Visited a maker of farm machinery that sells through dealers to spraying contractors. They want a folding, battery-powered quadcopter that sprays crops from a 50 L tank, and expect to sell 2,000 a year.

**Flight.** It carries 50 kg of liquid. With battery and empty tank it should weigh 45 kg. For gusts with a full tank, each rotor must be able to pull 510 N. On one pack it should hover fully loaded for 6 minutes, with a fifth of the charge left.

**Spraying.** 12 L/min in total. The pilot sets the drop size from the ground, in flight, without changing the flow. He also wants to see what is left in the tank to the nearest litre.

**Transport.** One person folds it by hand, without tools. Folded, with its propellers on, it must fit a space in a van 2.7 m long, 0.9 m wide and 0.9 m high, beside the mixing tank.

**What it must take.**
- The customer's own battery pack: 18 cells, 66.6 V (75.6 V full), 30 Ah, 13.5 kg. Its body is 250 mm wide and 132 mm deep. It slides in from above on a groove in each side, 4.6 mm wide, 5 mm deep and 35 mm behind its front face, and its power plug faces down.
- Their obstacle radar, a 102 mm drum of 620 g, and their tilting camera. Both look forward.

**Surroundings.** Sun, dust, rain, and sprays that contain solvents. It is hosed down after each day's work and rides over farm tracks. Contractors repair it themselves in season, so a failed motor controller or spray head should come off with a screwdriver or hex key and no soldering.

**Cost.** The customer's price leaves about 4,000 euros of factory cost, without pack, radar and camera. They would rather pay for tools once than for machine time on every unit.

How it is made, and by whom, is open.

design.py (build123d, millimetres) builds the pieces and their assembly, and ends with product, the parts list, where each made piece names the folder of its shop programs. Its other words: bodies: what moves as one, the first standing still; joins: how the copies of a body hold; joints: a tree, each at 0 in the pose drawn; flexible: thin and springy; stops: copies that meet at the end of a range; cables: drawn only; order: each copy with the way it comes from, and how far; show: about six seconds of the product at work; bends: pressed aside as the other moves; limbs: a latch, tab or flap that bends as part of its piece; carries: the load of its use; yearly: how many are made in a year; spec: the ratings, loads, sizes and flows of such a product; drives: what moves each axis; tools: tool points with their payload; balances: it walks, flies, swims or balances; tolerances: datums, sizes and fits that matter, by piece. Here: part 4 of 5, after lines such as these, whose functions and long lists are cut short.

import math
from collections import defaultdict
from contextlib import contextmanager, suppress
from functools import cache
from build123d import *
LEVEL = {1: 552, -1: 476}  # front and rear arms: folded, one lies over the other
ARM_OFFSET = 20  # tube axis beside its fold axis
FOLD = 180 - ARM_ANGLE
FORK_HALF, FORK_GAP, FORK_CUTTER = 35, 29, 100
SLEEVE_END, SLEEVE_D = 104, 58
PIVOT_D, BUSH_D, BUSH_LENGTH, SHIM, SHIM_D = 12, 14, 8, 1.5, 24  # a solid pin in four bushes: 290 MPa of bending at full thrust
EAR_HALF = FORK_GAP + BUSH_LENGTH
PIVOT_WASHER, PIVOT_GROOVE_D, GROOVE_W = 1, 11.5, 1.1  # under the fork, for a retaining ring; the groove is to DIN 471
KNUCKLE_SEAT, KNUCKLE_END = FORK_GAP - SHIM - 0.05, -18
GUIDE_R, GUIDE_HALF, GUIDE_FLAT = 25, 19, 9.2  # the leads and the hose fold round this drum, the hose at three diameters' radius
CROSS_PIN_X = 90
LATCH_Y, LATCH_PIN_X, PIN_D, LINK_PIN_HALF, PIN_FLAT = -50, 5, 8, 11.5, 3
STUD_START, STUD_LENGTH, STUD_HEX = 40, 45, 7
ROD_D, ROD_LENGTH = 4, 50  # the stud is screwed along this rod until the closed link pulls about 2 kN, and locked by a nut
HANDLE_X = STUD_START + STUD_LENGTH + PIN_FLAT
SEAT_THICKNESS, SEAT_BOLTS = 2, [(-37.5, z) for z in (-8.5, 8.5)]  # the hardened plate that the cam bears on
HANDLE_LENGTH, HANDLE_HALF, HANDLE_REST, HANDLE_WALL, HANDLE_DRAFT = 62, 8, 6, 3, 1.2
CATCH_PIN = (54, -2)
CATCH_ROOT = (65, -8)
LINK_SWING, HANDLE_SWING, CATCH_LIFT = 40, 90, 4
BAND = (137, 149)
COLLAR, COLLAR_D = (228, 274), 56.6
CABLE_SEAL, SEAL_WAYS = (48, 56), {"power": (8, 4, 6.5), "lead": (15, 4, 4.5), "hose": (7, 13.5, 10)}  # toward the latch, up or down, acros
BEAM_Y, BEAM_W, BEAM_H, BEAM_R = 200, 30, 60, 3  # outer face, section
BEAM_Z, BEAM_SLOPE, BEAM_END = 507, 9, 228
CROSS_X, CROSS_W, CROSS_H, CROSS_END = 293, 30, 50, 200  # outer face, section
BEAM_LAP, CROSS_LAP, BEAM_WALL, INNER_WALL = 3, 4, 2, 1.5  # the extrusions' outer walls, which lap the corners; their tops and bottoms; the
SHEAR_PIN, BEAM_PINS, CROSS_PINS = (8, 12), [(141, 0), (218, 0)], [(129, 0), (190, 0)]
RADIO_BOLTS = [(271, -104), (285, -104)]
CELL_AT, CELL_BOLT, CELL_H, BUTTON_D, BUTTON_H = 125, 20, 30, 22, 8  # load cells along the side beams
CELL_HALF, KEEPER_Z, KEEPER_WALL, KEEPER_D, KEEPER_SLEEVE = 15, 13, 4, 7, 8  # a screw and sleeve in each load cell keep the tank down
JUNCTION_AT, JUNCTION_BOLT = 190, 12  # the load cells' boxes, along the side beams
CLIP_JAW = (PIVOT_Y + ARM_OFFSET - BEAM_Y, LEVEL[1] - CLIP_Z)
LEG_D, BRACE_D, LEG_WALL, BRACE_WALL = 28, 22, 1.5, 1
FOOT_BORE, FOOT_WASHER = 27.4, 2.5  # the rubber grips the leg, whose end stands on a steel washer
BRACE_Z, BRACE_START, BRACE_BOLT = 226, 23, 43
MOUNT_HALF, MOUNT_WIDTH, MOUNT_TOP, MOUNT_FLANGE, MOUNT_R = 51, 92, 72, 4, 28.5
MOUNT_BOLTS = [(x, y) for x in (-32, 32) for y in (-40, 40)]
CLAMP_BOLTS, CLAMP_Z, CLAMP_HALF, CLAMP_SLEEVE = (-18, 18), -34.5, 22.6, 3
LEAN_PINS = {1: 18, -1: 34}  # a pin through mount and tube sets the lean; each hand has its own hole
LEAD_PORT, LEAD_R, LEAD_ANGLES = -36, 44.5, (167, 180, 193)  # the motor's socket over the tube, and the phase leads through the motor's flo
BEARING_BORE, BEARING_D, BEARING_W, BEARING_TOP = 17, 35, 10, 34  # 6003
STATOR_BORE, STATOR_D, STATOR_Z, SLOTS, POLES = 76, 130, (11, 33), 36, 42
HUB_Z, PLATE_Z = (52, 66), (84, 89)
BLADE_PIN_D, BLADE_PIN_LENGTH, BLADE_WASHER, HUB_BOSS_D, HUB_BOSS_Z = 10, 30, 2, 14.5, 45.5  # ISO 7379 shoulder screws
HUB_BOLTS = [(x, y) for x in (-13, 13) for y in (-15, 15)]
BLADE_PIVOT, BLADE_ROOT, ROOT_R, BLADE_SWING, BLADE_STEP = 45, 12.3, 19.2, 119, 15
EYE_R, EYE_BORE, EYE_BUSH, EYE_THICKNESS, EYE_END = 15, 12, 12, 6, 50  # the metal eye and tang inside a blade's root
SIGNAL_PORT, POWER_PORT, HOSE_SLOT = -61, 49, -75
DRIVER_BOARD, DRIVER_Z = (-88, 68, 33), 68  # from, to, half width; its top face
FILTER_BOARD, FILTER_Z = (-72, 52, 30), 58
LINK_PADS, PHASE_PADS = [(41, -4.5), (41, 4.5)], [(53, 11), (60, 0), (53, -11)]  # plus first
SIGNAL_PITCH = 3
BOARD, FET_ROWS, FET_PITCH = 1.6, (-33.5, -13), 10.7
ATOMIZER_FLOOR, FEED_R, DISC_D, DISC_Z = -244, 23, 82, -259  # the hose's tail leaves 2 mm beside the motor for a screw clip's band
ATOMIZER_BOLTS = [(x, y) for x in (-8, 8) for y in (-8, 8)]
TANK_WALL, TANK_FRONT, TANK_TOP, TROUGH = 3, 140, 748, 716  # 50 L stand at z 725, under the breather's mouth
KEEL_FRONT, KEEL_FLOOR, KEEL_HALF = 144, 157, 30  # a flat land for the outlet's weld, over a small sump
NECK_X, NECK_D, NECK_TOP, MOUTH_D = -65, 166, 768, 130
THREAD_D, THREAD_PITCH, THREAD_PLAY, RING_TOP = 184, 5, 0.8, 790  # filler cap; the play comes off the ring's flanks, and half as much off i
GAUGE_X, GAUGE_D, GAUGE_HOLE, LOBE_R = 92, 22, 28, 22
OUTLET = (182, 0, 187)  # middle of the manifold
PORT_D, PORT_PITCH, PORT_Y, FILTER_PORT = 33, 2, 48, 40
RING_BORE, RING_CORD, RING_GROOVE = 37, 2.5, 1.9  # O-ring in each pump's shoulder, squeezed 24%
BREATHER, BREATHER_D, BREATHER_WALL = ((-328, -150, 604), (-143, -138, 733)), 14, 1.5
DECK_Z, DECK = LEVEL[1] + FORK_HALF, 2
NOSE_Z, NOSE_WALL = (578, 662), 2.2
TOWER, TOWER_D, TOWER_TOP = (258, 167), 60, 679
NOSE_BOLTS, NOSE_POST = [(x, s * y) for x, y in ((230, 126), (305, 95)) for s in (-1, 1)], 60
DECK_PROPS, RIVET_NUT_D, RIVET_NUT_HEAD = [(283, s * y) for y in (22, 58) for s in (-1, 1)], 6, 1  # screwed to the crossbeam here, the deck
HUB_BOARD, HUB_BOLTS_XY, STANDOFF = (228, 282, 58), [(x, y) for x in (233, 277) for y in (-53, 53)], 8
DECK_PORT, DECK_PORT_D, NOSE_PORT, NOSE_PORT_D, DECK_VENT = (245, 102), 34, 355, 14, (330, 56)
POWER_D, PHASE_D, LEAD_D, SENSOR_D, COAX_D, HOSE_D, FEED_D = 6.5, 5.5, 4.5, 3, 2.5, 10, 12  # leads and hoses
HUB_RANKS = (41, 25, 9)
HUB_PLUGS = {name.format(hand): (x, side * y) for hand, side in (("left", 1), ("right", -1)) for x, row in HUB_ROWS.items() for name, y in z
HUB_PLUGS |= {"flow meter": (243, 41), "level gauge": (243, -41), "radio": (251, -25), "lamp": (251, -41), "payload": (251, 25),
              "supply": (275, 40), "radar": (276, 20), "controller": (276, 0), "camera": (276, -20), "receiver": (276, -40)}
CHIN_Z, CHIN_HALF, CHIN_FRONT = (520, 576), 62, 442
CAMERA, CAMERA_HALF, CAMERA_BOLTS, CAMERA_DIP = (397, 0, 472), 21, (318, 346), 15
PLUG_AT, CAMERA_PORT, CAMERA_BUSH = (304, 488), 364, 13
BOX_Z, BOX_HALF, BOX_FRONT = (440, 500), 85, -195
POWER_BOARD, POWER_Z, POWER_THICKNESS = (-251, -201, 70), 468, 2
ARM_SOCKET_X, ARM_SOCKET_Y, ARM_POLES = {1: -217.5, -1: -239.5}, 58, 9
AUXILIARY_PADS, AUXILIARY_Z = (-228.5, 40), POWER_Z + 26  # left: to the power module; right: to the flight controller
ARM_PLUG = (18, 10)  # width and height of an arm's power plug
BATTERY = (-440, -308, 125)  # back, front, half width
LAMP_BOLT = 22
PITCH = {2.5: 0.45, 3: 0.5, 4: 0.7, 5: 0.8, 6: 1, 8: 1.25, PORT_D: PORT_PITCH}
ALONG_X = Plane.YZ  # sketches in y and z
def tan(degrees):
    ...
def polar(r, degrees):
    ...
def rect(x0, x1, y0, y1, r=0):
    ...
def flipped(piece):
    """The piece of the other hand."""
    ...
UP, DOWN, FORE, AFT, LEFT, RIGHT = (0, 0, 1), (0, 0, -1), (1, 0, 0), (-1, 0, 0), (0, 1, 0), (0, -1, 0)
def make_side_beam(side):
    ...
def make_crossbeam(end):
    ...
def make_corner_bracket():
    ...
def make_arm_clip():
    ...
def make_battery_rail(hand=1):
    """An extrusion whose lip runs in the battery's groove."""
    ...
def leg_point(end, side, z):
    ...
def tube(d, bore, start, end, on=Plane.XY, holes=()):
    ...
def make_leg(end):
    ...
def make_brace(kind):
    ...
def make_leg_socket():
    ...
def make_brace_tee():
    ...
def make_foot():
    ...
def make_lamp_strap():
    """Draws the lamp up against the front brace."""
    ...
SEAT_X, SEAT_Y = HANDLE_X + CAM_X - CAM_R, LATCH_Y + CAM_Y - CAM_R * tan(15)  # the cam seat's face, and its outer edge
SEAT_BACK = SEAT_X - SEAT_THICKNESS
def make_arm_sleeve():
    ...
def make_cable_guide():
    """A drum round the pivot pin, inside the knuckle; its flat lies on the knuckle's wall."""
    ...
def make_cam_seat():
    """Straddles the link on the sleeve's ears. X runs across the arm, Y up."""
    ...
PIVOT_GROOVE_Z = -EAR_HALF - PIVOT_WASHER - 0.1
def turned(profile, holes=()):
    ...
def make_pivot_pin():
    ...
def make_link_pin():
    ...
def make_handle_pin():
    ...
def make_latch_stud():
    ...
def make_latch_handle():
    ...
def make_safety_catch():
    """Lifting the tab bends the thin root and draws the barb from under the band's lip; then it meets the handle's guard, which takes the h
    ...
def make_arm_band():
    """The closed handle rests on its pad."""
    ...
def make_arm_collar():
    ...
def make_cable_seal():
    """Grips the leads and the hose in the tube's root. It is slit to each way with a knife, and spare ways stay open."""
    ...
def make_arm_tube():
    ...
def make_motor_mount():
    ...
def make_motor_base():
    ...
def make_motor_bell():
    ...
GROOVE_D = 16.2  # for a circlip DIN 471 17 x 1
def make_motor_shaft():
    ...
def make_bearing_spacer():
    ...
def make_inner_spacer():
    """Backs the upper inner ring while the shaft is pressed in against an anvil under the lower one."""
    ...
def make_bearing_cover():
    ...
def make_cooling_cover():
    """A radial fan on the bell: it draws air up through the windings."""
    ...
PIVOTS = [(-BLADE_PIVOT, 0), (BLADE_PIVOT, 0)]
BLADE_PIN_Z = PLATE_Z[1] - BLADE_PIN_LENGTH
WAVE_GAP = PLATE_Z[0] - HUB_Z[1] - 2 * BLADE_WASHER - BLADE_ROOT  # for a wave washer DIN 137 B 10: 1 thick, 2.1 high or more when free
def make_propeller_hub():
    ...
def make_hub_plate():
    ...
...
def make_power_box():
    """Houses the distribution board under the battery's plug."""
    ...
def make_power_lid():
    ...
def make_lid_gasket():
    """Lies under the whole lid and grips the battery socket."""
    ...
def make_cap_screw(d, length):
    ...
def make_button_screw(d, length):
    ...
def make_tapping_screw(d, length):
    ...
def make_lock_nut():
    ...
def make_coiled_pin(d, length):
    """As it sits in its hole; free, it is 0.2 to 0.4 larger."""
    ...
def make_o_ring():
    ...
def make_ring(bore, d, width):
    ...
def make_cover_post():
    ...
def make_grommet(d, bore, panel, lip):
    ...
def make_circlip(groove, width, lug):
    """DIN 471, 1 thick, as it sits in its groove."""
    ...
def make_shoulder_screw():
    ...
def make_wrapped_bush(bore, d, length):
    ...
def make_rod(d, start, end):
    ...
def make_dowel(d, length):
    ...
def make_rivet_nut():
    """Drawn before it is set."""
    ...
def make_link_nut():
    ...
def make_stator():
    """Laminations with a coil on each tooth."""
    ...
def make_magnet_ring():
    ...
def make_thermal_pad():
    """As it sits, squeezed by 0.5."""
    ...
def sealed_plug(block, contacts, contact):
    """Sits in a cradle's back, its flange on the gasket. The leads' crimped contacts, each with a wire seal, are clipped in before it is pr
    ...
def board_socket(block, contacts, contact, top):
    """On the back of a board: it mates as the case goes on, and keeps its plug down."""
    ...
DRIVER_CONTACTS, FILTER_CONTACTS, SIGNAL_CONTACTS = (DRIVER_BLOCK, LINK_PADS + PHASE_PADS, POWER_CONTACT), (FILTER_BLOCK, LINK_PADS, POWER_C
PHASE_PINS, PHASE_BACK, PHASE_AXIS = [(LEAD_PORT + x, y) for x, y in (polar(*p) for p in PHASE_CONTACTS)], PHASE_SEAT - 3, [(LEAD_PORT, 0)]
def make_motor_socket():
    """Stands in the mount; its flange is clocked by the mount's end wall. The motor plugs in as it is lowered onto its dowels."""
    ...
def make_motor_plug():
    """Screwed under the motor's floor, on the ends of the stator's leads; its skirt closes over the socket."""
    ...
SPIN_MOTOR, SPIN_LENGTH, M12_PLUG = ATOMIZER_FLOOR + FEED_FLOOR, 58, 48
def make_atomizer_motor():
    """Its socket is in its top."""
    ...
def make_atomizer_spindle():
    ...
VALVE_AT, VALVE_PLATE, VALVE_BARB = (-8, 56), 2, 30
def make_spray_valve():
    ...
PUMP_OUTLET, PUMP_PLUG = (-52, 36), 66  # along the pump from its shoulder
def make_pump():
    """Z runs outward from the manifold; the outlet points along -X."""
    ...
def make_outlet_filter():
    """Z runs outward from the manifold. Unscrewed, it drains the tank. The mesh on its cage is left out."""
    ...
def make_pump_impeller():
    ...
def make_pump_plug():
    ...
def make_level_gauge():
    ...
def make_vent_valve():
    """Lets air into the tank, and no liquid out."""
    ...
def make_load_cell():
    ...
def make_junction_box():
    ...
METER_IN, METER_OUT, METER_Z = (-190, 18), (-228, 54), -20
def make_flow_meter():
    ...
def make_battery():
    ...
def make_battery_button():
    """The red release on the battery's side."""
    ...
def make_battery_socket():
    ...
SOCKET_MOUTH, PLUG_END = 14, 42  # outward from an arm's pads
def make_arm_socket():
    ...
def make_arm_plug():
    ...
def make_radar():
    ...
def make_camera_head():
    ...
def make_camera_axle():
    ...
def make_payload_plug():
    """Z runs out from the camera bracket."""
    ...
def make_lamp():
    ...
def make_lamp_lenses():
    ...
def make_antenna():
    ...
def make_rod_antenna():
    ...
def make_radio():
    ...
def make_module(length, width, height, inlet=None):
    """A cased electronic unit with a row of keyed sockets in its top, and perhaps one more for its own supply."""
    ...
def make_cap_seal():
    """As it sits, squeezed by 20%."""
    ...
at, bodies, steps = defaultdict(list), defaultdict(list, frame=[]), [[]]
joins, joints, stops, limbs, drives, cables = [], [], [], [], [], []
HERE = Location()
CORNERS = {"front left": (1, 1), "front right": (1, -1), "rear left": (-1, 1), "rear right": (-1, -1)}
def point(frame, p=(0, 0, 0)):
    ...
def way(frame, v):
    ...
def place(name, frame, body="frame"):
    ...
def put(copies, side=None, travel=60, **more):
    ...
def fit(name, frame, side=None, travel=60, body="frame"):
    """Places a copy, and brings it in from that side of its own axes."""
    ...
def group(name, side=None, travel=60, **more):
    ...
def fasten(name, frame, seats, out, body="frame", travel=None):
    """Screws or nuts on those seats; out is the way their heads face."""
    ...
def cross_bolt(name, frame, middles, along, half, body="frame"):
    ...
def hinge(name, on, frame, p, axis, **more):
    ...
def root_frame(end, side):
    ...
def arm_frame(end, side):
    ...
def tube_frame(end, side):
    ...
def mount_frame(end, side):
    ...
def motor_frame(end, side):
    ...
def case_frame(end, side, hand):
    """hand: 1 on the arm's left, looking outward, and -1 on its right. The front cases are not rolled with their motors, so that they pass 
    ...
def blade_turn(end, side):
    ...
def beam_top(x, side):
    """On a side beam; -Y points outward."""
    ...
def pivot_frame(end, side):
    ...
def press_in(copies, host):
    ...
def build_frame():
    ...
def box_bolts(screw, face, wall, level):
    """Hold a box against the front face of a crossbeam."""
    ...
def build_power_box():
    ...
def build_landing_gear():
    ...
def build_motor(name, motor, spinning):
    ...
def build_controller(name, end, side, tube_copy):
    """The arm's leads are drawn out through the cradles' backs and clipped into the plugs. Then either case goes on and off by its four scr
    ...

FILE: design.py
def build_atomizer(name, motor):
    """The head is plugged in under the housing, where a loop of its lead lets it hang, and then pushed up into it."""
    arm, disc = name + " arm", name + " atomizer"
    with group(name + " atomizer", way(motor, DOWN), 100):
        collar = fit("Feed collar", motor, body=arm)
        case, spindle = put([place("Atomizer motor", motor, arm), place("Atomizer spindle", motor, disc)], way(motor, UP), 60)
        joins.append([fit("Splash cover", motor, DOWN, 30, arm), collar, "glue"])  # a sealant round the gallery
        fasten("Button screw M3x10", motor, [(x, y, ATOMIZER_FLOOR - 2) for x, y in ATOMIZER_BOLTS], DOWN, arm, 25)
        fit("Atomizer disc", motor, DOWN, 20, disc)
        fasten("Button screw M3x8", motor, [(0, 0, DISC_Z - 2.2)], DOWN, disc)
        fit("Atomizer plug", motor * Pos(0, 0, SPIN_MOTOR + SPIN_LENGTH), UP, 20, arm)
    for s in (1, -1):
        fasten("Button screw M3x8", motor, [(0, s * RIM_SEAT, RIM_SCREW_Z)], (0, s, 0), arm)
    hinge(disc, arm, motor, (0, 0, ATOMIZER_FLOOR), UP)
    drives.append({"joint": disc, "by": [case, spindle], "rated": 0.3, "peak": 0.5, "speed": 60000})


def build_arm(name):
    end, side = CORNERS[name]
    arm, root, upright, motor = name + " arm", root_frame(end, side), arm_frame(end, side), mount_frame(end, side)
    pivot, knuckle = pivot_frame(end, side), root * Pos(0, ARM_OFFSET)
    opened = {name + " handle": HANDLE_SWING, name + " link": LINK_SWING, name + " rotor": -blade_turn(end, side)}
    first = {} if end > 0 else {k.replace("rear", "front"): v for k, v in opened.items()} | {name.replace("rear", "front") + " rotor": -blade_turn(1, side), arm.replace("rear", "front"): FOLD}
    hinge(arm, "frame", root, (0, ARM_OFFSET, 0), UP, range=[0, FOLD], after=first | opened)
    fold = joints[-1]
    with group(arm, way(root, LEFT), 110):
        pipe = fit("Arm tube", upright, body=arm)
        joins.append([fit("Cable seal", root, AFT, 25, arm), pipe, "glue"])
        with group(name + " sleeve", way(root, AFT), 100):
            sleeve = fit("Arm sleeve", root, body=arm)
            press_in([fit("Pivot bush", knuckle * Rot(turn, 0, 0) * Pos(0, 0, KNUCKLE_SEAT - BUSH_LENGTH), UP, 25, arm) for turn in (0, 180)], sleeve)
            fit("Cable guide", knuckle, AFT, 40, arm)
            seat = fit("Cam seat", root * Pos(SEAT_BACK, 0) * ALONG_X.location, UP, 45, arm)
            fasten("Button screw M3x6", root, [(SEAT_X, y, z) for y, z in SEAT_BOLTS], FORE, arm)
        press_in([fit("Locking pin", upright * Rot(turn, 0, 0) * Pos(CROSS_PIN_X, 0, SLEEVE_D / 2 - 10), UP, 20, arm) for turn in (0, 180)], sleeve)
        band = fit("Arm band", root * Pos(BAND[0], 0), FORE, 700, arm)
        collar = fit("Arm collar", root * Pos(COLLAR[0], 0), FORE, 610, arm)
        mount = fit("Motor mount", motor, FORE, 120, arm)
        joins.extend([[pipe, sleeve, "glue"], [band, pipe, "glue"], [collar, pipe, "glue"], [mount, pipe, "clamp"]])
        press_in([fit("Locking pin", motor * Pos(LEAN_PINS[end * side], 0, MOUNT_R - 10), UP, 60, arm)], mount)
        joins.append([fit("Motor socket", motor, UP, 55, arm), mount, "glue"])
        build_controller(name, end, side, pipe)
        with group(name + " motor", way(motor, UP), 40):
            build_motor(name, motor_frame(end, side), motor_frame(end, side) * Rot(0, 0, blade_turn(end, side)))
        fasten("Screw M5x10", motor, [(x, y, MOUNT_TOP - MOUNT_FLANGE) for x, y in MOUNT_BOLTS], DOWN, arm)
        if end < 0:
            fit("Atomizer housing", motor, DOWN, 40, arm)
            for s in (1, -1):
                fasten("Clamp spacer", motor, [(x, s * CLAMP_HALF, CLAMP_Z) for x in CLAMP_BOLTS], (0, s, 0), arm, 12)
        cross_bolt("Screw M4x55" if end > 0 else "Screw M4x60", motor, [(x, 0, CLAMP_Z) for x in CLAMP_BOLTS], LEFT, CLAMP_HALF + CLAMP_SLEEVE * (end < 0), arm)
        if end < 0:
            build_atomizer(name, motor)
        fit("Pivot shim", pivot * Pos(0, 0, KNUCKLE_SEAT), UP, 20)
        fit("Pivot shim", pivot * Pos(0, 0, -KNUCKLE_SEAT - SHIM), DOWN, 20)
    pin = fit("Pivot pin", pivot, UP, 95)
    fit("Pivot washer", pivot * Pos(0, 0, -EAR_HALF - PIVOT_WASHER), DOWN, 12)
    joins.append([fit("Pivot circlip", pivot * Pos(0, 0, PIVOT_GROOVE_Z - 1), DOWN, 12), pin, "snap"])

    link, lever, grip = name + " link", name + " handle", root * Pos(HANDLE_X, LATCH_Y)
    fit("Link pin", root * Pos(LATCH_PIN_X, LATCH_Y), (0, 0, end * side), 40, link)
    with group(name + " rod", way(root, FORE), 60):
        rod = fit("Link rod", root * Pos(LATCH_PIN_X - PIN_D / 2 + ROD_LENGTH, LATCH_Y) * Rot(0, 90, 0), body=link)
        fit("Link nut", root * Pos(STUD_START, LATCH_Y) * Rot(0, -90, 0), DOWN, 25, link)
    stud = fit("Latch stud", root * Pos(STUD_START, LATCH_Y) * Rot(30, 0, 0), FORE, 55, link)
    with group(lever, path=[way(root, (20, 0, 0)), way(root, (0, -50, 0))]):
        handle = fit("Latch handle", grip, body=lever)
        fit("Handle pin", grip, UP, 35, link)
    fasten("Screw M4x12", grip, [(PIN_FLAT, 0, 0)], FORE, link, 105)
    catch = fit("Safety catch", grip, FORE, 30, lever)
    joins.append([fit("Catch pin", grip * Pos(*CATCH_PIN, -HANDLE_HALF), (0, 0, end * side), 35, lever), handle, "press"])
    corner, clip = f"Corner bracket-{list(CORNERS).index(name) + 1}", f"Arm clip-{1 if side > 0 else 2}"
    fold["holds_by"] = [handle, seat]
    hinge(link, "frame", root, (LATCH_PIN_X, LATCH_Y, 0), DOWN, range=[0, LINK_SWING], after={lever: HANDLE_SWING}, holds_by=[handle, seat])
    hinge(lever, link, grip, (0, 0, 0), DOWN, range=[0, HANDLE_SWING], after={name + " catch": CATCH_LIFT}, holds_by=[catch, band])
    limbs.append({"name": name + " catch", "of": catch, "box": [[CATCH_ROOT[0], -12, -8], [104, 16, 8]], "at": point(grip, (*CATCH_ROOT, 0)), "axis": way(grip, DOWN), "range": [0, CATCH_LIFT]})
    stops.extend([{"joint": arm, "at": 0, "between": [sleeve, corner]}, {"joint": arm, "at": FOLD, "between": [collar, clip]}, {"joint": link, "at": LINK_SWING, "between": [rod, corner]},
                  {"joint": lever, "at": 0, "between": [handle, band]}, {"joint": lever, "at": HANDLE_SWING, "between": [handle, stud]}])


def build_propeller(name):
    """The two blades are weighed and paired to 0.2 g."""
    end, side = CORNERS[name]
    rotor, spinning = name + " rotor", motor_frame(end, side) * Rot(0, 0, blade_turn(end, side))
    fit("Cooling cover", spinning, UP, 25, rotor)
    hub = fit("Propeller hub", spinning, UP, 25, rotor)
    for k, turn in enumerate((0, 180), 1):
        seat, swing = spinning * Rot(0, 0, turn) * Pos(BLADE_PIVOT, 0, HUB_Z[1]), f"{name} blade {k}"
        fit("Blade washer", seat, UP, 30, rotor)
        root = seat * Pos(0, 0, BLADE_WASHER + BLADE_ROOT / 2)
        with group(swing, way(seat, UP), 40):
            eye = fit("Blade eye", root, body=swing)
            blade = fit("Clockwise blade" if end * side > 0 else "Anticlockwise blade", root, FORE, 75, swing)
            joins.append([blade, eye, "overmould"])
            press_in([fit("Blade bush", root * Pos(0, 0, -EYE_BUSH / 2), UP, 20, swing)], eye)
        washer = fit("Blade washer", root * Pos(0, 0, BLADE_ROOT / 2), UP, 20, rotor)
        fit("Wave washer", root * Pos(0, 0, BLADE_ROOT / 2 + BLADE_WASHER), UP, 20, rotor)
        hinge(swing, rotor, seat, (0, 0, 8), UP, range=[-BLADE_SWING, BLADE_SWING], holds_by=[washer, blade])
        stops.extend({"joint": swing, "at": s * BLADE_SWING, "between": [blade, hub]} for s in (1, -1))
    fit("Hub plate", spinning, UP, 20, rotor)
    fasten("Button screw M5x50", spinning, [(x, y, PLATE_Z[1]) for x, y in HUB_BOLTS], UP, rotor)
    fasten("Blade screw", spinning, [(x, y, BLADE_PIN_Z) for x, y in PIVOTS], UP, rotor, 55)


def pump_frame(side):
    return Pos(OUTLET) * Pos(0, side * PORT_Y) * Rot(-90 * side, 0, 0)


FILLER = Pos(NECK_X, 0, RING_Z)


def build_tank():
    with group("tank", UP, 450):
        tank = fit("Tank", HERE)
        joins.extend([[fit("Manifold", Pos(OUTLET), FORE, 30), tank, "weld"], [fit("Filler ring", FILLER, UP, 30), tank, "weld"],
                      [fit("Breather pipe", Plane(BREATHER[0], z_dir=BREATHER_WAY).location, DOWN, 110), tank, "weld"]])
        seats = [fit("Tank seat", cell * Pos(0, 0, CELL_H), DOWN, 15) for cell in at["Load cell"]]
        joins.extend([seat, tank, "weld"] for seat in seats)
        joins.append([fit("Vent valve", Plane(BREATHER[0], z_dir=BREATHER_WAY).location, DOWN, 25), "Breather pipe-1", "press"])
        gland = fit("Gauge seal", Pos(GAUGE_X, 0, TROUGH), UP, 15)
        joins.append([fit("Level gauge", Pos(GAUGE_X, 0, TROUGH + 2), UP, 520), gland, "snap"])
    joins.extend([seat, f"Load cell-{k}", "rests"] for k, seat in enumerate(seats, 1))
    for cell in at["Load cell"]:
        fasten("Keeper sleeve", cell, [(0, -CELL_HALF, KEEPER_Z)], RIGHT, travel=12)
        fasten("Screw M4x16", cell, [(0, -CELL_HALF - KEEPER_SLEEVE, KEEPER_Z)], RIGHT)
    port = Pos(OUTLET) * Pos(FILTER_PORT, 0) * Rot(0, 90, 0)
    with group("outlet filter", FORE, 70):
        fit("Outlet filter", port)
        fit("Pump seal", port * Pos(0, 0, RING_GROOVE / 2), DOWN, 70)
    for side, name in ((1, "left pump"), (-1, "right pump")):
        fit("Pump seal", pump_frame(side) * Pos(0, 0, RING_GROOVE / 2), UP, 15)
        pump, impeller = put([place("Pump", pump_frame(side)), place("Pump impeller", pump_frame(side), name)], (0, side, 0), 30)
        fit("Pump plug", Pos(OUTLET) * Pos(0, side * (PORT_Y + PUMP_PLUG), 36), UP, 60)
        hinge(name, "frame", pump_frame(side), (0, 0, 50), UP)
        drives.append({"joint": name, "by": [pump, impeller], "rated": 0.05, "peak": 0.1, "speed": 36000})
    joins.append([fit("Strainer", FILLER * Pos(0, 0, 13), UP, 140), "Filler ring-1", "rests"])
    fit("Cap seal", FILLER * Pos(0, 0, RING_H + 1.2), UP, 20)
    fit("Filler cap", FILLER, UP, 30)


MODULES = {"Flight controller": (320, 0, (52, 82, 20)), "Power module": (281, 88, (34, 46, 16)), "Receiver": (281, -88, (34, 46, 12))}
CONTROLLER_INLET, DECK_SPACER = (16, -28), FORK_HALF - CROSS_H / 2 - RIVET_NUT_HEAD


def build_nose():
    """The bay is sealed by the deck's lip, the leads' bungs and the antennas' O-rings; it breathes through a membrane."""
    top = DECK_Z + DECK
    put([place("Deck spacer", Pos(x, y, DECK_Z - DECK_SPACER)) for x, y in DECK_PROPS], UP, 20)
    with group("deck", UP, 30):
        deck = fit("Deck", Pos(0, 0, DECK_Z))
        joins.extend([copy, deck, "press"] for copy in put([place("Standoff", Pos(x, y, DECK_Z)) for x, y in HUB_BOLTS_XY], DOWN, 20))
        joins.extend([fit(name, Pos(x, y, top), UP, 15), deck, "glue"] for name, (x, y) in (("Deck seal", (0, 0)), ("Vent patch", DECK_VENT)))
        ports = {"Nose seal": (NOSE_PORT, 0), "Left harness seal": DECK_PORT, "Right harness seal": (DECK_PORT[0], -DECK_PORT[1])}
        joins.extend([fit(name, Pos(x, y, top), UP, 15), deck, "glue"] for name, (x, y) in ports.items())
        joins.extend([fit(name, Pos(x, y, top), UP, 20), deck, "glue"] for name, (x, y, _) in MODULES.items())  # the power module on heat-conducting adhesive, so that the deck cools it; the others on adhesive foam pads
    fasten("Screw M4x8", HERE, [(x, y, top) for x, y in DECK_BOLTS], UP)
    fasten("Button screw M4x25", HERE, [(x, y, top) for x, y in DECK_PROPS], UP)
    fit("Hub board", Pos(0, 0, DECK_Z + STANDOFF), UP, 20)
    fasten("Screw M3x6", HERE, [(x, y, DECK_Z + STANDOFF + BOARD) for x, y in HUB_BOLTS_XY], UP)
    with group("nose cover", UP, 60):
        cover = fit("Nose cover", HERE)
        joins.extend([copy, cover, "press"] for copy in fasten("Insert", HERE, [(x, y, POST_TOP) for x, y in NOSE_BOLTS], DOWN, travel=80))  # set hot
        put([place("Cover post", Pos(x, y, top)) for x, y in NOSE_BOLTS], DOWN, 80)
        for x, y in TOWERS:
            fit("Antenna seal", Pos(x, y, TOWER_TOP + RING_GROOVE / 2), UP, 15)
            fit("Antenna", Pos(x, y, TOWER_TOP), UP, 20)
            fasten("Screw M3x8", HERE, [(x + dx, y, TOWER_TOP - NOSE_WALL) for dx, _ in ANTENNA_BOLTS], DOWN, travel=110)
    fasten("Screw M3x8", HERE, [(x, y, DECK_Z) for x, y in NOSE_BOLTS], DOWN)


def build_chin():
    fit("Radio", Pos(0, 0, LEVEL[1] - CROSS_H / 2), DOWN, 25)
    fasten("Screw M3x8", HERE, [(x, y, LEVEL[1] - CROSS_H / 2 + BEAM_WALL) for x, y in RADIO_BOLTS], UP, travel=66)
    with group("chin", FORE, 100):
        fit("Chin", HERE)
        fit("Radar", HERE, UP, 20)
        fasten("Tapping screw 3.5x16", HERE, [(x, y, CHIN_Z[1] + 4) for x, y in RADAR_BOLTS], UP, travel=90)
        fit("Camera bracket", HERE, DOWN, 20)
        fasten("Tapping screw 2.9x9.5", HERE, [(x, 0, CHIN_Z[0] - SHEET) for x in CAMERA_BOLTS], DOWN, travel=70)
        axle, head = put([place("Camera axle", Pos(CAMERA)), place("Camera head", Pos(CAMERA) * Rot(0, CAMERA_DIP, 0), "camera")], DOWN, 70)
        for s in (1, -1):
            fasten("Button screw M4x8", Pos(CAMERA), [(0, s * (CAMERA_HALF + SHEET), 0)], (0, s, 0))
        fit("Payload plug", Pos(PLUG_AT[0], -CAMERA_HALF - SHEET, PLUG_AT[1]) * Rot(90, 0, 0), UP, 20)
        fasten("Button screw M4x8", HERE, [(PLUG_AT[0], -CAMERA_HALF, PLUG_AT[1])], LEFT, travel=14)
    box_bolts("Screw M4x16", CROSS_X, CROSS_LAP, LEVEL[1])
    hinge("camera", "frame", Pos(CAMERA), (0, 0, 0), LEFT, range=[-20 - CAMERA_DIP, 90 - CAMERA_DIP])
    drives.append({"joint": "camera", "by": [axle, head], "rated": 0.2, "peak": 0.4, "speed": 120})


LAMP = Pos(leg_point(1, 1, BRACE_Z).X, 0, BRACE_Z)


def build_lamp():
    lamp, _ = put([place("Lamp", LAMP), place("Lamp lenses", LAMP)], DOWN, 30)
    joins.extend([half, "Cross brace-1", "clamp"] for half in (lamp, fit("Lamp strap", LAMP, UP, 25)))
    fasten("Screw M4x12", LAMP, [(s * LAMP_BOLT, 0, 5) for s in (1, -1)], UP)


build_frame()
build_power_box()
build_landing_gear()
build_lamp()
build_chin()
for corner_name in CORNERS:
    build_arm(corner_name)
build_tank()
build_nose()
for corner_name in CORNERS:
    build_propeller(corner_name)
put([place("Battery", HERE), place("Battery button", Pos(0, -BATTERY[2]))], UP, 280)
joins.append(["Battery-1", "Rear crossbeam-1", "snap"])


# ---------------------------------------------------------------- cables and hoses

# Ties along the beams, the hoses' clips and the small keyed plugs on the signal leads are left out.
# The hoses from the spray valves to the spray heads have screw clips at both ends, the others ear clips
RED, DARK, PALE, HOSE = "red rubber", "black rubber", "#e8e6e2 rubber", "#8a8a8a rubber"
HUB_PLUG_Z, LANE_Y, HOSE_LOOP = DECK_Z + STANDOFF + BOARD + 6, 159.5, 350


def on(body, frame, *points):
    return [(body, Vector(point(frame, p))) for p in points]


def cable(d, finish, *points):
    """Straight runs through the points, joined by bends of three diameters' radius."""
    owners, ps = zip(*(p if len(tuple(p)) == 2 else ("frame", Vector(p)) for p in points))
    ways = [(b - a).normalized() for a, b in zip(ps, ps[1:])]
    marks = [(owners[0], ps[0], ways[0])]
    for owner, p, come, go in zip(owners[1:], ps[1:], ways, ways[1:]):
        reach = 3.05 * d * tan(come.get_angle(go) / 2)
        marks += [(owner, p - come * reach, come), (owner, p + go * reach, go)] if reach > 1 else [(owner, p, (come + go).normalized())]
    marks.append((owners[-1], ps[-1], ways[-1]))
    marks = [m for m, following in zip(marks, marks[1:]) if (following[1] - m[1]).length > 1.5] + marks[-1:]
    cables.append({"d": d, "finish": finish, "through": [[owner, [round(v, 1) for v in p], [round(v, 3) for v in w]] for owner, p, w in marks]})


def lane(side, x, z):
    """Along the inner face of a side beam, z above its middle."""
    return x, side * LANE_Y, BEAM_Z + x * tan(BEAM_SLOPE) + z


def from_hub(plug, floor):
    """Up from a plug of the hub board, over, and down through the deck to that height."""
    x, y = HUB_PLUGS[plug]
    top, out = HUB_PLUG_Z + 16 + 7 * HUB_RANKS.index(abs(y)), deck_way(plug)[1]
    return [(x, y, HUB_PLUG_Z), (x, y, top), (x, out, top), (x, out, floor)]


def arch(plug, module, socket, top, d=SENSOR_D):
    """From the hub board to a socket of one of the deck's units."""
    cable(d, DARK, (*HUB_PLUGS[plug], HUB_PLUG_Z), (*HUB_PLUGS[plug], top), *module_socket(module, socket, top)[::-1])


def module_socket(module, socket, top):
    x, y, (_, width, height) = MODULES[module]
    return [(x, y + socket * width / 4, z) for z in (DECK_Z + DECK + height - 4, top)]


def into_arm(name, kind, upper):
    """Through the corner's window, past the guide and through the seal into the tube. Folding draws 68 mm of hose and 64 mm of lead from loops inside the frame, which have 105 and 78 to give."""
    end, side = CORNERS[name]
    root, up, (y, z, d) = root_frame(end, side), end * side, SEAL_WAYS[kind]
    z, clear = z if upper else -z, max(y, GUIDE_R - ARM_OFFSET + d / 2 + 0.2)
    turn = (end * (235 + clear), side * (221.7 - 0.36 * clear), LEVEL[end] + z)
    return [turn, *on(name + " arm", root, (10, -clear, up * z), (40, -y, up * z), (110, -y, up * z))]


def wire_arm(name):
    end, side = CORNERS[name]
    arm, level = name + " arm", LEVEL[end]
    left, right, mount, pipe = case_frame(end, side, 1), case_frame(end, side, -1), mount_frame(end, side), tube_frame(end, side)
    for pole, (finish, z) in enumerate(((RED, 4), (DARK, -4))):
        x = arm_pads(end, side)[pole][0]
        start = [(x, side * (ARM_SOCKET_Y + PLUG_END + run), POWER_Z + POWER_THICKNESS + ARM_PLUG[1] / 2) for run in (0, 12 if end > 0 else 21)]
        if end > 0:
            start += [(x, side * LANE_Y, lane(side, x, z + 8)[2]), lane(side, -150, z), lane(side, 150, z), *((u, side * v, level + z - drop) for u, v, drop in ((175, 114, 24), (222, 112, 24), (243, 140, 0)))]
        else:
            start += [(-189, side * 126, 503 + z), (-189, side * 163, 510 + z), (-243, side * 162, level + z + 8)]
        px, py = LINK_PADS[pole]
        cable(POWER_D, finish, *start, *into_arm(name, "power", z > 0), *on(arm, right, (-200, -py, 0), (px, -py, 0), (px, -py, PLUG_BACK)))
        cable(POWER_D, finish, *on(arm, left, (px - 28, py, 0), (px, py, 0), (px, py, PLUG_BACK)))  # from a welded, sleeved splice
    for (px, py), (sx, sy), angle, k in zip(PHASE_PADS, PHASE_PINS, LEAD_ANGLES, (1, 0, -1)):
        cable(PHASE_D, DARK, *on(arm, right, (px, py, PLUG_BACK), (px, py, -sy)), *on(arm, mount, (sx, sy, -4 * k), (sx, sy, PHASE_BACK)))
        cable(PHASE_D, DARK, *on(arm, mount, *((*polar(LEAD_R, angle), MOUNT_TOP + z) for z in (0, STATOR_Z[0]))))

    def from_nose(plug, z, height):
        if end > 0:
            return [*from_hub(plug, 540), (198, side * 126, 540), (198, side * 158, 540), (250, side * 160, 540)]
        return [*from_hub(plug, 515 + height / 2), lane(side, 180, height - 8), lane(side, 120, height), lane(side, -170, height), (-205, side * (120 + z), level - 22), (-254 + z, side * (120 + z), level - 22)]

    cable(LEAD_D, DARK, *from_nose(name + " signal", 4, -12), *into_arm(name, "lead", True),
          *on(arm, root_frame(end, side), (200, -10, 15 * end * side)), *on(arm, pipe, (330, 0, 15)), *on(arm, right, (-130, 0, 11), (SIGNAL_PORT, 0, 11), (SIGNAL_PORT, 0, PLUG_BACK)))
    if end < 0:
        x, y = VALVE_AT
        spray, valve, atomizer = ((SIGNAL_PORT, row * 2 * SIGNAL_PITCH) for row in (0, 1, -1))
        cable(LEAD_D, DARK, *from_nose(name + " spray", -4, -18), *into_arm(name, "lead", False), *on(arm, root_frame(end, side), (300, -16, -6 * end * side)),
              *on(arm, left, (-130, 0, 11), (*spray, 11), (*spray, PLUG_BACK)))
        cable(SENSOR_D, DARK, *on(arm, left, (*valve, PLUG_BACK), (*valve, 14), (-75, 18, 6), (-75, 46, 8), (-50, 70, 40), (x - 16, y + 2, 40)))
        loop = [(0, 0, -42), (7, -14, -58), (7, -14, -96), (10, 14, -96), (13, 14, -66), (16, -14, -66), (14, -14, -96), (0, 0, -116)]  # lets the head hang 80 mm under the housing
        cable(LEAD_D, DARK, *on(arm, left, (*atomizer, PLUG_BACK), (*atomizer, 12), (10, -9, 12), (78, 13, 10)),
              *on(arm, mount, (-40, 4, -15), (0, 0, -10), *loop, (0, 0, SPIN_MOTOR + SPIN_LENGTH + M12_PLUG)))
        outlet = (METER_OUT[0], side * METER_OUT[1], BOX_Z[0] + METER_Z)
        loop = [(outlet[0], side * 90, outlet[2]), (outlet[0], side * 90, HOSE_LOOP), (-190, side * 144, HOSE_LOOP), (-190, side * 146, level - 12), (-245, side * 158, level - 13)]
        cable(HOSE_D, HOSE, outlet, *loop, *into_arm(name, "hose", False),
              *on(arm, left, (-200, 10, -6), (-140, -6, -10), (HOSE_SLOT - 3, -6, -4), (HOSE_SLOT - 3, y, 0), (x - VALVE_BARB, y, 0)))
        cable(HOSE_D, HOSE, *on(arm, left, (x + VALVE_BARB, y, 0)), *on(arm, mount, (-70, 0, HOSE_PORT), (-3, 0, HOSE_PORT), (-5, 0, -98), (-FEED_R, 0, -138), (-FEED_R, 0, FEED_TOP)))

def wire_side(side):
    hand = "left" if side > 0 else "right"
    y, z = side * (PORT_Y + PUMP_OUTLET[1]), OUTLET[2]
    inlet = (METER_IN[0], side * METER_IN[1], BOX_Z[0] + METER_Z)
    cable(FEED_D, HOSE, (OUTLET[0] + PUMP_OUTLET[0], y, z), (0, y, z), (-135, inlet[1], 250), (-140, *inlet[1:]), inlet)
    down = (KEEL_FRONT + 4, -22 + 3 * side)
    cable(LEAD_D, DARK, *from_hub(hand + " pump", 545), (220, down[1], 460), (*down, 405), (*down, z + 80), (OUTLET[0], side * (PORT_Y + PUMP_PLUG - 9), z + 80))
    box, face, inside = beam_top(JUNCTION_AT, side).position, side * (BEAM_Y - BEAM_W + 1), side * LANE_Y
    inlets = [[(box.X + dx, y, box.Z + 7) for y in (inside, face)] for dx in (-14, 0, 14)]
    cable(SENSOR_D, DARK, *from_hub(hand + " cells", box.Z - 4), (box.X + 14, side * 130, box.Z + 7), inlets[2][1])
    for end, inlet in zip((1, -1), inlets):
        x = end * CELL_AT - 6
        run = [lane(side, x + 25, 44), lane(side, x + 45, 22), lane(side, 150, 22)] if end < 0 else []
        cable(SENSOR_D, DARK, (x, face, lane(side, x, 44)[2]), lane(side, x, 44), *run, *inlet)
    x, y = TOWERS[side < 0]
    cable(COAX_D, DARK, *module_socket("Flight controller", side, 650), (x, y, 652), (x, y, TOWER_TOP))
    socket = module_socket("Receiver", side, 644 if side > 0 else 622)
    port = (COAX_WAY[0], side * COAX_WAY[1])
    cable(COAX_D, DARK, *socket, (*port, socket[1][2]), (*port, 500), lane(side, 170, -38), lane(side, 24, -38), (24, side * 215, 428), (0, side * (BEAM_Y + CLIP_JAW[0] - 12), 428))


def wire_nose():
    x, y = AUXILIARY_PADS
    fx, fy, (_, _, height) = MODULES["Flight controller"]
    inlet = [(fx + CONTROLLER_INLET[0], fy + CONTROLLER_INLET[1], z) for z in (644, DECK_Z + DECK + height - 4)]
    for s, socket in ((1, module_socket("Power module", 1, 644)[::-1]), (-1, inlet)):
        cable(LEAD_D, DARK, (x, s * y, POWER_Z + POWER_THICKNESS), (x, s * y, AUXILIARY_Z), (x, s * 104, AUXILIARY_Z), (-180, s * 132, POWER_Z + 20), lane(s, -140, 13), lane(s, 140, 13), (185, s * 140, 558),
              *((SUPPLY_WAY[0], s * SUPPLY_WAY[1], z) for z in (568, 644)), *socket)
    arch("supply", "Power module", -1, 626, LEAD_D)
    arch("controller", "Flight controller", 0, 626)
    arch("receiver", "Receiver", 0, 630)
    cable(SENSOR_D, DARK, *from_hub("flow meter", 492), lane(1, 160, -25), lane(1, -160, -25), (-185, 120, 428), (-212, 100, 428), (-212, 40, 428))
    cable(SENSOR_D, PALE, *from_hub("level gauge", 556), (213, -8, 556), (213, -8, 668), (174, -8, 685), (134, -8, TROUGH + 6), (GAUGE_X + 15, -8, TROUGH + 10))
    cable(SENSOR_D, DARK, *from_hub("radio", 480), (264, -110, 480))
    leg = [leg_point(1, -1, z) + Vector(-16, 16, 0) for z in (420, 275)]
    cable(LEAD_D, DARK, *from_hub("lamp", 500), (246, -150, 470), *leg, (LAMP.position.X - 20, -150, BRACE_Z + 14), (LAMP.position.X - 20, -60, BRACE_Z), (LAMP.position.X - 20, -20, BRACE_Z - 6))
    for plug, floor, rest in (("radar", 556, [(425, 3, 556), (425, 3, 600)]), ("camera", 570, [(CAMERA_PORT, 0, 540), (CAMERA_PORT, 0, 500), (352, 0, 470), ("camera", Vector(373, 0, 470))])):
        (x0, y0), (y, d) = HUB_PLUGS[plug], NOSE_WAYS[plug]
        cable(d, DARK, (x0, y0, HUB_PLUG_Z), (x0, y0, 636), (NOSE_PORT, y, 636), (NOSE_PORT, y, floor), *rest)
    cable(SENSOR_D, DARK, *from_hub("payload", 520), (240, -30, PLUG_AT[1]), (PLUG_AT[0] - 42, -30, PLUG_AT[1]))


for corner_name in CORNERS:
    wire_arm(corner_name)
for hand_side in (1, -1):
    wire_side(hand_side)
wire_nose()


if __name__ == "__main__":
    def copies(name, piece):
        return [frame * piece for frame in at[name]]

    assembly = Compound(children=[
        *copies("Left beam", make_side_beam(1)),  # Left beam
        *copies("Right beam", make_side_beam(-1)),  # Right beam
        *copies("Front crossbeam", make_crossbeam(1)),  # Front crossbeam
        *copies("Rear crossbeam", make_crossbeam(-1)),  # Rear crossbeam
        *copies("Corner bracket", make_corner_bracket()),  # Corner bracket
        *copies("Arm clip", make_arm_clip()),  # Arm clip
        *copies("Left battery rail", make_battery_rail(1)),  # Left battery rail
        *copies("Right battery rail", make_battery_rail(-1)),  # Right battery rail
        *copies("Front leg", make_leg(1)),  # Front leg
        *copies("Rear leg", make_leg(-1)),  # Rear leg
        *copies("Side brace", make_brace("side")),  # Side brace
        *copies("Cross brace", make_brace("cross")),  # Cross brace
        *copies("Leg socket", make_leg_socket()),  # Leg socket
        *copies("Brace tee A", make_brace_tee()),  # Brace tee A
        *copies("Brace tee B", flipped(make_brace_tee())),  # Brace tee B
        *copies("Foot", make_foot()),  # Foot
        *copies("Lamp strap", make_lamp_strap()),  # Lamp strap
        *copies("Arm sleeve", make_arm_sleeve()),  # Arm sleeve
        *copies("Pivot pin", make_pivot_pin()),  # Pivot pin
        *copies("Cable guide", make_cable_guide()),  # Cable guide
        *copies("Cam seat", make_cam_seat()),  # Cam seat
        *copies("Link pin", make_link_pin()),  # Link pin
        *copies("Handle pin", make_handle_pin()),  # Handle pin
        *copies("Latch stud", make_latch_stud()),  # Latch stud
        *copies("Latch handle", make_latch_handle()),  # Latch handle
        *copies("Safety catch", make_safety_catch()),  # Safety catch
        *copies("Arm band", make_arm_band()),  # Arm band
        *copies("Arm collar", make_arm_collar()),  # Arm collar
        *copies("Cable seal", make_cable_seal()),  # Cable seal
        *copies("Motor mount", make_motor_mount()),  # Motor mount
        *copies("Motor base", make_motor_base()),  # Motor base
        *copies("Motor bell", make_motor_bell()),  # Motor bell
        *copies("Motor shaft", make_motor_shaft()),  # Motor shaft
        *copies("Bearing spacer", make_bearing_spacer()),  # Bearing spacer
        *copies("Inner spacer", make_inner_spacer()),  # Inner spacer
        *copies("Bearing cover", make_bearing_cover()),  # Bearing cover
        *copies("Cooling cover", make_cooling_cover()),  # Cooling cover
        *copies("Propeller hub", make_propeller_hub()),  # Propeller hub
        *copies("Hub plate", make_hub_plate()),  # Hub plate
        *copies("Blade eye", make_blade_eye()),  # Blade eye
        *copies("Anticlockwise blade", make_blade()),  # Anticlockwise blade
        *copies("Clockwise blade", flipped(make_blade())),  # Clockwise blade
        *copies("Controller cradle", make_controller_cradle()),  # Controller cradle
        *copies("Filter cradle", make_filter_cradle()),  # Filter cradle
        *copies("Driver gasket", make_driver_gasket()),  # Driver gasket
        *copies("Filter gasket", make_filter_gasket()),  # Filter gasket
        *copies("Driver case", make_driver_case()),  # Driver case
        *copies("Filter case", make_filter_case()),  # Filter case
        *copies("Lamp window", make_lamp_window()),  # Lamp window
        *copies("Driver board", make_driver_board()),  # Driver board
        *copies("Filter board", make_filter_board()),  # Filter board
        *copies("Distribution board", make_distribution_board()),  # Distribution board
        *copies("Hub board", make_hub_board()),  # Hub board
        *copies("Atomizer housing", make_atomizer_housing()),  # Atomizer housing
        *copies("Feed collar", make_feed_collar()),  # Feed collar
        *copies("Splash cover", make_splash_cover()),  # Splash cover
        *copies("Atomizer disc", make_atomizer_disc()),  # Atomizer disc
        *copies("Tank", make_tank()),  # Tank
        *copies("Tank seat", make_tank_seat()),  # Tank seat
        *copies("Filler ring", make_filler_ring()),  # Filler ring
        *copies("Filler cap", make_filler_cap()),  # Filler cap
        *copies("Strainer", make_strainer()),  # Strainer
        *copies("Manifold", make_manifold()),  # Manifold
        *copies("Breather pipe", make_breather_pipe()),  # Breather pipe
        *copies("Nose cover", make_nose_cover()),  # Nose cover
        *copies("Deck", make_deck()),  # Deck
        *copies("Deck seal", make_deck_seal()),  # Deck seal
        *copies("Left harness seal", make_harness_seal(1)),  # Left harness seal
        *copies("Right harness seal", make_harness_seal(-1)),  # Right harness seal
        *copies("Nose seal", make_nose_seal()),  # Nose seal
        *copies("Chin", make_chin()),  # Chin
        *copies("Camera bracket", make_camera_bracket()),  # Camera bracket
        *copies("Power box", make_power_box()),  # Power box
        *copies("Power lid", make_power_lid()),  # Power lid
        *copies("Plug seal", make_plug_seal()),  # Plug seal
        *copies("Lid gasket", make_lid_gasket()),  # Lid gasket
        *copies("Arm tube", make_arm_tube()),  # Arm tube
        *copies("Stator", make_stator()),  # Stator
        *copies("Magnet ring", make_magnet_ring()),  # Magnet ring
        *copies("Bearing outer ring", make_ring(23.6, BEARING_D, BEARING_W)),  # Bearing outer ring
        *copies("Bearing inner ring", make_ring(BEARING_BORE, 22.8, BEARING_W)),  # Bearing inner ring
        *copies("Circlip", make_circlip(GROOVE_D, 2.3, 3.8)),  # Circlip
        *copies("Motor dowel", make_rod(3, 0, 8)),  # Motor dowel
        *copies("Blade bush", make_wrapped_bush(BLADE_PIN_D, EYE_BORE, EYE_BUSH)),  # Blade bush
        *copies("Blade screw", make_shoulder_screw()),  # Blade screw
        *copies("Blade washer", make_ring(10.5, 20, BLADE_WASHER)),  # Blade washer
        *copies("Wave washer", make_ring(10.5, 21, WAVE_GAP)),  # Wave washer
        *copies("Link rod", make_rod(ROD_D, -ROD_LENGTH, 0)),  # Link rod
        *copies("Link nut", make_link_nut()),  # Link nut
        *copies("Foot washer", make_ring(15, LEG_D, FOOT_WASHER)),  # Foot washer
        *copies("Clamp spacer", make_ring(4.2, 7, CLAMP_SLEEVE)),  # Clamp spacer
        *copies("Keeper sleeve", make_ring(4.2, KEEPER_D, KEEPER_SLEEVE)),  # Keeper sleeve
        *copies("Pivot bush", make_wrapped_bush(PIVOT_D, BUSH_D, BUSH_LENGTH)),  # Pivot bush
        *copies("Pivot shim", make_ring(PIVOT_D + 0.25, SHIM_D, SHIM)),  # Pivot shim
        *copies("Pivot washer", make_ring(PIVOT_D, 18, PIVOT_WASHER)),  # Pivot washer
        *copies("Pivot circlip", make_ring(PIVOT_GROOVE_D, 14.5, 1)),  # Pivot circlip
        *copies("Driver plug", sealed_plug(*DRIVER_CONTACTS)),  # Driver plug
        *copies("Driver socket", board_socket(*DRIVER_CONTACTS, DRIVER_Z)),  # Driver socket
        *copies("Filter plug", sealed_plug(*FILTER_CONTACTS)),  # Filter plug
        *copies("Filter socket", board_socket(*FILTER_CONTACTS, FILTER_Z)),  # Filter socket
        *copies("Signal plug", sealed_plug(*SIGNAL_CONTACTS)),  # Signal plug
        *copies("Signal socket", board_socket(*SIGNAL_CONTACTS, DRIVER_Z)),  # Signal socket
        *copies("Spray socket", board_socket(*SIGNAL_CONTACTS, FILTER_Z)),  # Spray socket
        *copies("Motor socket", make_motor_socket()),  # Motor socket
        *copies("Motor plug", make_motor_plug()),  # Motor plug
        *copies("Thermal pad", make_thermal_pad()),  # Thermal pad
        *copies("Atomizer motor", make_atomizer_motor()),  # Atomizer motor
        *copies("Atomizer spindle", make_atomizer_spindle()),  # Atomizer spindle
        *copies("Atomizer plug", make_pump_plug()),  # Atomizer plug
        *copies("Spray valve", make_spray_valve()),  # Spray valve
        *copies("Pump", make_pump()),  # Pump
        *copies("Pump impeller", make_pump_impeller()),  # Pump impeller
        *copies("Pump plug", make_pump_plug()),  # Pump plug
        *copies("Outlet filter", make_outlet_filter()),  # Outlet filter
        *copies("Level gauge", make_level_gauge()),  # Level gauge
        *copies("Gauge seal", make_grommet(GAUGE_HOLE, GAUGE_D - 1, TANK_WALL + 0.1, 1)),  # Gauge seal
        *copies("Pump seal", make_o_ring()),  # Pump seal
        *copies("Vent valve", make_vent_valve()),  # Vent valve
        *copies("Cap seal", make_cap_seal()),  # Cap seal
        *copies("Load cell", make_load_cell()),  # Load cell
        *copies("Junction box", make_junction_box()),  # Junction box
        *copies("Flow meter", make_flow_meter()),  # Flow meter
        *copies("Battery", make_battery()),  # Battery
        *copies("Battery button", make_battery_button()),  # Battery button
        *copies("Battery socket", make_battery_socket()),  # Battery socket
        *copies("Arm socket", make_arm_socket()),  # Arm socket
        *copies("Arm plug", make_arm_plug()),  # Arm plug
        *copies("Radar", make_radar()),  # Radar
        *copies("Camera head", make_camera_head()),  # Camera head
        *copies("Camera axle", make_camera_axle()),  # Camera axle
        *copies("Payload plug", make_payload_plug()),  # Payload plug
        *copies("Lamp", make_lamp()),  # Lamp
        *copies("Lamp lenses", make_lamp_lenses()),  # Lamp lenses
        *copies("Antenna", make_antenna()),  # Antenna
        *copies("Antenna seal", make_o_ring()),  # Antenna seal
        *copies("Rod antenna", make_rod_antenna()),  # Rod antenna
        *copies("Radio", make_radio()),  # Radio
        *copies("Flight controller", make_module(*MODULES["Flight controller"][2], CONTROLLER_INLET)),  # Flight controller
        *copies("Power module", make_module(*MODULES["Power module"][2])),  # Power module
        *copies("Receiver", make_module(*MODULES["Receiver"][2])),  # Receiver
        *copies("Cover post", make_cover_post()),  # Cover post
        *copies("Deck spacer", make_ring(4.3, 8, DECK_SPACER)),  # Deck spacer
        *copies("Rivet nut", make_rivet_nut()),  # Rivet nut
        *copies("Vent patch", turned(rect(0, 6, 0, 0.3))),  # Vent patch
        *copies("Insert", tube(4, 3, -6, 0)),  # Insert
        *copies("Standoff", make_ring(3, 4.2, STANDOFF)),  # Standoff
        *copies("Locking pin", make_coiled_pin(5, 10)),  # Locking pin
        *copies("Catch pin", make_coiled_pin(3, 2 * HANDLE_HALF)),  # Catch pin
        *copies("Shear pin", make_dowel(*SHEAR_PIN)),  # Shear pin
        *copies("Lock nut", make_lock_nut()),  # Lock nut
        *copies("Button screw M2.5x6", make_button_screw(2.5, 6)),  # Button screw M2.5x6
        *copies("Button screw M3x10", make_button_screw(3, 10)),  # Button screw M3x10
        *copies("Button screw M3x6", make_button_screw(3, 6)),  # Button screw M3x6
        *copies("Button screw M3x8", make_button_screw(3, 8)),  # Button screw M3x8
        *copies("Button screw M4x20", make_button_screw(4, 20)),  # Button screw M4x20
        *copies("Button screw M4x25", make_button_screw(4, 25)),  # Button screw M4x25
        *copies("Button screw M4x35", make_button_screw(4, 35)),  # Button screw M4x35
        *copies("Button screw M4x40", make_button_screw(4, 40)),  # Button screw M4x40
        *copies("Button screw M4x8", make_button_screw(4, 8)),  # Button screw M4x8
        *copies("Button screw M5x50", make_button_screw(5, 50)),  # Button screw M5x50
        *copies("Screw M3x6", make_cap_screw(3, 6)),  # Screw M3x6
        *copies("Screw M3x8", make_cap_screw(3, 8)),  # Screw M3x8
        *copies("Screw M4x10", make_cap_screw(4, 10)),  # Screw M4x10
        *copies("Screw M4x12", make_cap_screw(4, 12)),  # Screw M4x12
        *copies("Screw M4x16", make_cap_screw(4, 16)),  # Screw M4x16
        *copies("Screw M4x55", make_cap_screw(4, 55)),  # Screw M4x55
        *copies("Screw M4x60", make_cap_screw(4, 60)),  # Screw M4x60
        *copies("Screw M4x8", make_cap_screw(4, 8)),  # Screw M4x8
        *copies("Screw M5x10", make_cap_screw(5, 10)),  # Screw M5x10
        *copies("Screw M5x16", make_cap_screw(5, 16)),  # Screw M5x16
        *copies("Screw M6x10", make_cap_screw(6, 10)),  # Screw M6x10
        *copies("Screw M6x12", make_cap_screw(6, 12)),  # Screw M6x12
        *copies("Tapping screw 2.9x16", make_tapping_screw(2.9, 16)),  # Tapping screw 2.9x16
        *copies("Tapping screw 2.9x9.5", make_tapping_screw(2.9, 9.5)),  # Tapping screw 2.9x9.5
        *copies("Tapping screw 3.5x13", make_tapping_screw(3.5, 13)),  # Tapping screw 3.5x13
        *copies("Tapping screw 3.5x16", make_tapping_screw(3.5, 16)),  # Tapping screw 3.5x16
    ])


# ---------------------------------------------------------------- product

DIE_CAST, EXTRUDED, WROUGHT, STRONG_ALLOY, SHEET_ALLOY = "aluminium A380", "aluminium 6063-T6", "aluminium 6061-T6", "aluminium 7075-T6", "aluminium 5052-H32"
NYLON, FLAME_NYLON, ACETAL, RUBBER, STAINLESS = "PA6-GF30", "PA6-GF30 V0", "acetal (POM)", "rubber EPDM", "stainless steel 420"
WET_RUBBER, SPONGE = "rubber FKM", "foam"  # the one bears the solvents in sprays; the other is closed-cell EPDM
BLADE_STOCK = "PPS-GF40"
PAINTED, ANODISED, BLACK, WHITE, DARK_RUBBER = "#383838 paint", "#3c3c3c anodised aluminium", "#3a3a3a plastic", "#f2f0ee plastic", "#3e3e3e rubber"
MOTOR_SET = "frameless outrunner motor 130 x 22, 60 KV, 36 slots, 42 poles, 75 V, 3100 W, 9700 W peak"
ATOMIZER_MOTOR = "sealed brushless motor 32 x 58 with driver, opto-isolated speed input and M12 socket, 75 V 500 W peak, 10000 rpm"
PUMP = "magnet-coupled impeller pump with brushless motor and M33 x 2 union, 12 V 36 W, 8 L/min"
POWER_PLUG = "keyed two-pole power connector pair, 100 V 90 A, 150 A peak"
DRIVER_PLUG = "sealed, keyed five-pole power connector pair, 4 mm contacts, 100 V 90 A, 170 A peak"
FILTER_PLUG = "sealed, keyed two-pole power connector pair, 4 mm contacts, 100 V 90 A, 170 A peak"
MOTOR_PLUG = "sealed three-pole blind-mate connector pair, 4 mm contacts, 100 V 90 A, 170 A peak"
SIGNAL_PLUG = "sealed, keyed ten-pole wire-to-board connector, 3 mm pitch, 250 V 8.5 A"
PACK = "lithium battery pack 18S 66.6 V 30 Ah, with switch, fuse, protection and thermistor"
CAMERA_UNIT = "FPV camera with tilt servo, 12 V 3 W"
FLOOD_LAMP = "LED flood lamp 12 V 20 W, 14 lenses"
SCREW_STANDARD = {"Screw": "ISO4762", "Button screw": "ISO7380", "Tapping screw": "TAPPING"}


def made(folder, material, finish, **more):
    return {"folder": folder, "material": material, "finish": finish, **more}


def unit(name, grams, material="PA6-GF30", finish=BLACK, threads=None):
    return {"bought": name, "grams": grams, "material": material, "finish": finish, **({"threads": threads} if threads else {})}


def thread(male, d, start, end, pitch=None):
    return {"male": male, "d": d, "pitch": pitch or PITCH[d], "from": list(start), "to": list(end)}


def sockets(d, places, face, depth):
    return [thread(False, d, (x, y, face), (x, y, face + depth)) for x, y in places]


def each(kind, value):
    return {f"{name} {kind}": value(*signs) for name, signs in CORNERS.items()}


def rotors(turns, *ends):
    return each("rotor", lambda end, side: -end * side * 360 * turns - blade_turn(end, side) * (end in ends))


SPRAYING = {"left pump": 2160, "right pump": 2160, "rear left atomizer": -2880, "rear right atomizer": -2880}  # both discs turn the way that tightens their screws

product = {
    "name": "Folding agricultural spraying quadcopter",
    "yearly": 2000,
    "pieces": {
        "Left beam": made("left_beam", WROUGHT, ANODISED),
        "Right beam": made("right_beam", WROUGHT, ANODISED),
        "Front crossbeam": made("front_crossbeam", WROUGHT, ANODISED),
        "Rear crossbeam": made("rear_crossbeam", WROUGHT, ANODISED),
        "Corner bracket": made("corner_bracket", DIE_CAST, PAINTED),
        "Arm clip": made("arm_clip", NYLON, BLACK),
        "Left battery rail": made("left_battery_rail", EXTRUDED, ANODISED),
        "Right battery rail": made("right_battery_rail", EXTRUDED, ANODISED),
        "Front leg": made("front_leg", WROUGHT, ANODISED),
        "Rear leg": made("rear_leg", WROUGHT, ANODISED),
        "Side brace": made("side_brace", WROUGHT, ANODISED),
        "Cross brace": made("cross_brace", WROUGHT, ANODISED),
        "Leg socket": made("leg_socket", DIE_CAST, PAINTED),
        "Brace tee A": made("brace_tee_a", NYLON, BLACK),
        "Brace tee B": made("brace_tee_b", NYLON, BLACK),
        "Foot": made("foot", RUBBER, DARK_RUBBER),
        "Lamp strap": made("lamp_strap", NYLON, BLACK),
        "Arm sleeve": made("arm_sleeve", DIE_CAST, PAINTED),
        "Pivot pin": made("pivot_pin", STAINLESS, "blackened steel"),
        "Cable guide": made("cable_guide", ACETAL, BLACK),
        "Cam seat": made("cam_seat", STAINLESS, "stainless steel"),
        "Link pin": made("link_pin", STAINLESS, "stainless steel", threads=[thread(False, 4, (PIN_FLAT, 0, 0), (-4, 0, 0))]),
        "Handle pin": made("handle_pin", STAINLESS, "stainless steel"),
        "Latch stud": made("latch_stud", STAINLESS, "stainless steel"),
        "Latch handle": made("latch_handle", STAINLESS, "blackened steel"),
        "Safety catch": made("safety_catch", ACETAL, "#e08a1e plastic"),
        "Arm band": made("arm_band", NYLON, BLACK),
        "Arm collar": made("arm_collar", RUBBER, DARK_RUBBER),
        "Cable seal": made("cable_seal", RUBBER, DARK_RUBBER),
        "Motor mount": made("motor_mount", DIE_CAST, PAINTED),
        "Motor base": made("motor_base", DIE_CAST, PAINTED),
        "Motor bell": made("motor_bell", DIE_CAST, PAINTED),
        "Motor shaft": made("motor_shaft", STAINLESS, "stainless steel"),
        "Bearing spacer": made("bearing_spacer", WROUGHT, "aluminium"),
        "Inner spacer": made("inner_spacer", WROUGHT, "aluminium"),
        "Bearing cover": made("bearing_cover", NYLON, BLACK),
        "Cooling cover": made("cooling_cover", NYLON, BLACK),
        "Propeller hub": made("propeller_hub", DIE_CAST, PAINTED),
        "Hub plate": made("hub_plate", DIE_CAST, PAINTED),
        "Blade eye": made("blade_eye", STRONG_ALLOY, "aluminium"),
        "Anticlockwise blade": made("anticlockwise_blade", BLADE_STOCK, BLACK),
        "Clockwise blade": made("clockwise_blade", BLADE_STOCK, BLACK),
        "Controller cradle": made("controller_cradle", FLAME_NYLON, BLACK),
        "Filter cradle": made("filter_cradle", FLAME_NYLON, BLACK),
        "Driver gasket": made("driver_gasket", SPONGE, DARK_RUBBER),
        "Filter gasket": made("filter_gasket", SPONGE, DARK_RUBBER),
        "Driver case": made("driver_case", DIE_CAST, PAINTED),
        "Filter case": made("filter_case", DIE_CAST, PAINTED),
        "Lamp window": made("lamp_window", "PC", "#d8d8d8 plastic"),
        "Driver board": made("driver_board", "FR4", "green"),
        "Filter board": made("filter_board", "FR4", "green"),
        "Distribution board": made("distribution_board", "FR4", "green"),
        "Hub board": made("hub_board", "FR4", "green"),
        "Atomizer housing": made("atomizer_housing", NYLON, BLACK),
        "Feed collar": made("feed_collar", DIE_CAST, PAINTED),
        "Splash cover": made("splash_cover", NYLON, BLACK),
        "Atomizer disc": made("atomizer_disc", ACETAL, BLACK),
        "Tank": made("tank", "HDPE", WHITE),  # a grade stabilised against sunlight
        "Tank seat": made("tank_seat", "HDPE", BLACK),
        "Filler ring": made("filler_ring", "HDPE", WHITE, threads=[thread(True, THREAD_D, (0, 0, THREAD_Z[0]), (0, 0, THREAD_Z[1] - 1), THREAD_PITCH)]),
        "Filler cap": made("filler_cap", "PP", "#4a4a4a plastic", threads=[thread(False, THREAD_D, (0, 0, THREAD_Z[0]), (0, 0, THREAD_Z[1]), THREAD_PITCH)]),
        "Strainer": made("strainer", "PP", "#9a9a9a plastic"),  # keeps lumps out; the outlet filter has the fine mesh
        "Manifold": made("manifold", "HDPE", BLACK),
        "Breather pipe": made("breather_pipe", "HDPE", WHITE),
        "Nose cover": made("nose_cover", "ASA", "#4b4b4b plastic"),
        "Deck": made("deck", SHEET_ALLOY, ANODISED),
        "Deck seal": made("deck_seal", RUBBER, DARK_RUBBER),
        "Left harness seal": made("left_harness_seal", RUBBER, DARK_RUBBER),
        "Right harness seal": made("right_harness_seal", RUBBER, DARK_RUBBER),
        "Nose seal": made("nose_seal", RUBBER, DARK_RUBBER),
        "Chin": made("chin", NYLON, BLACK),
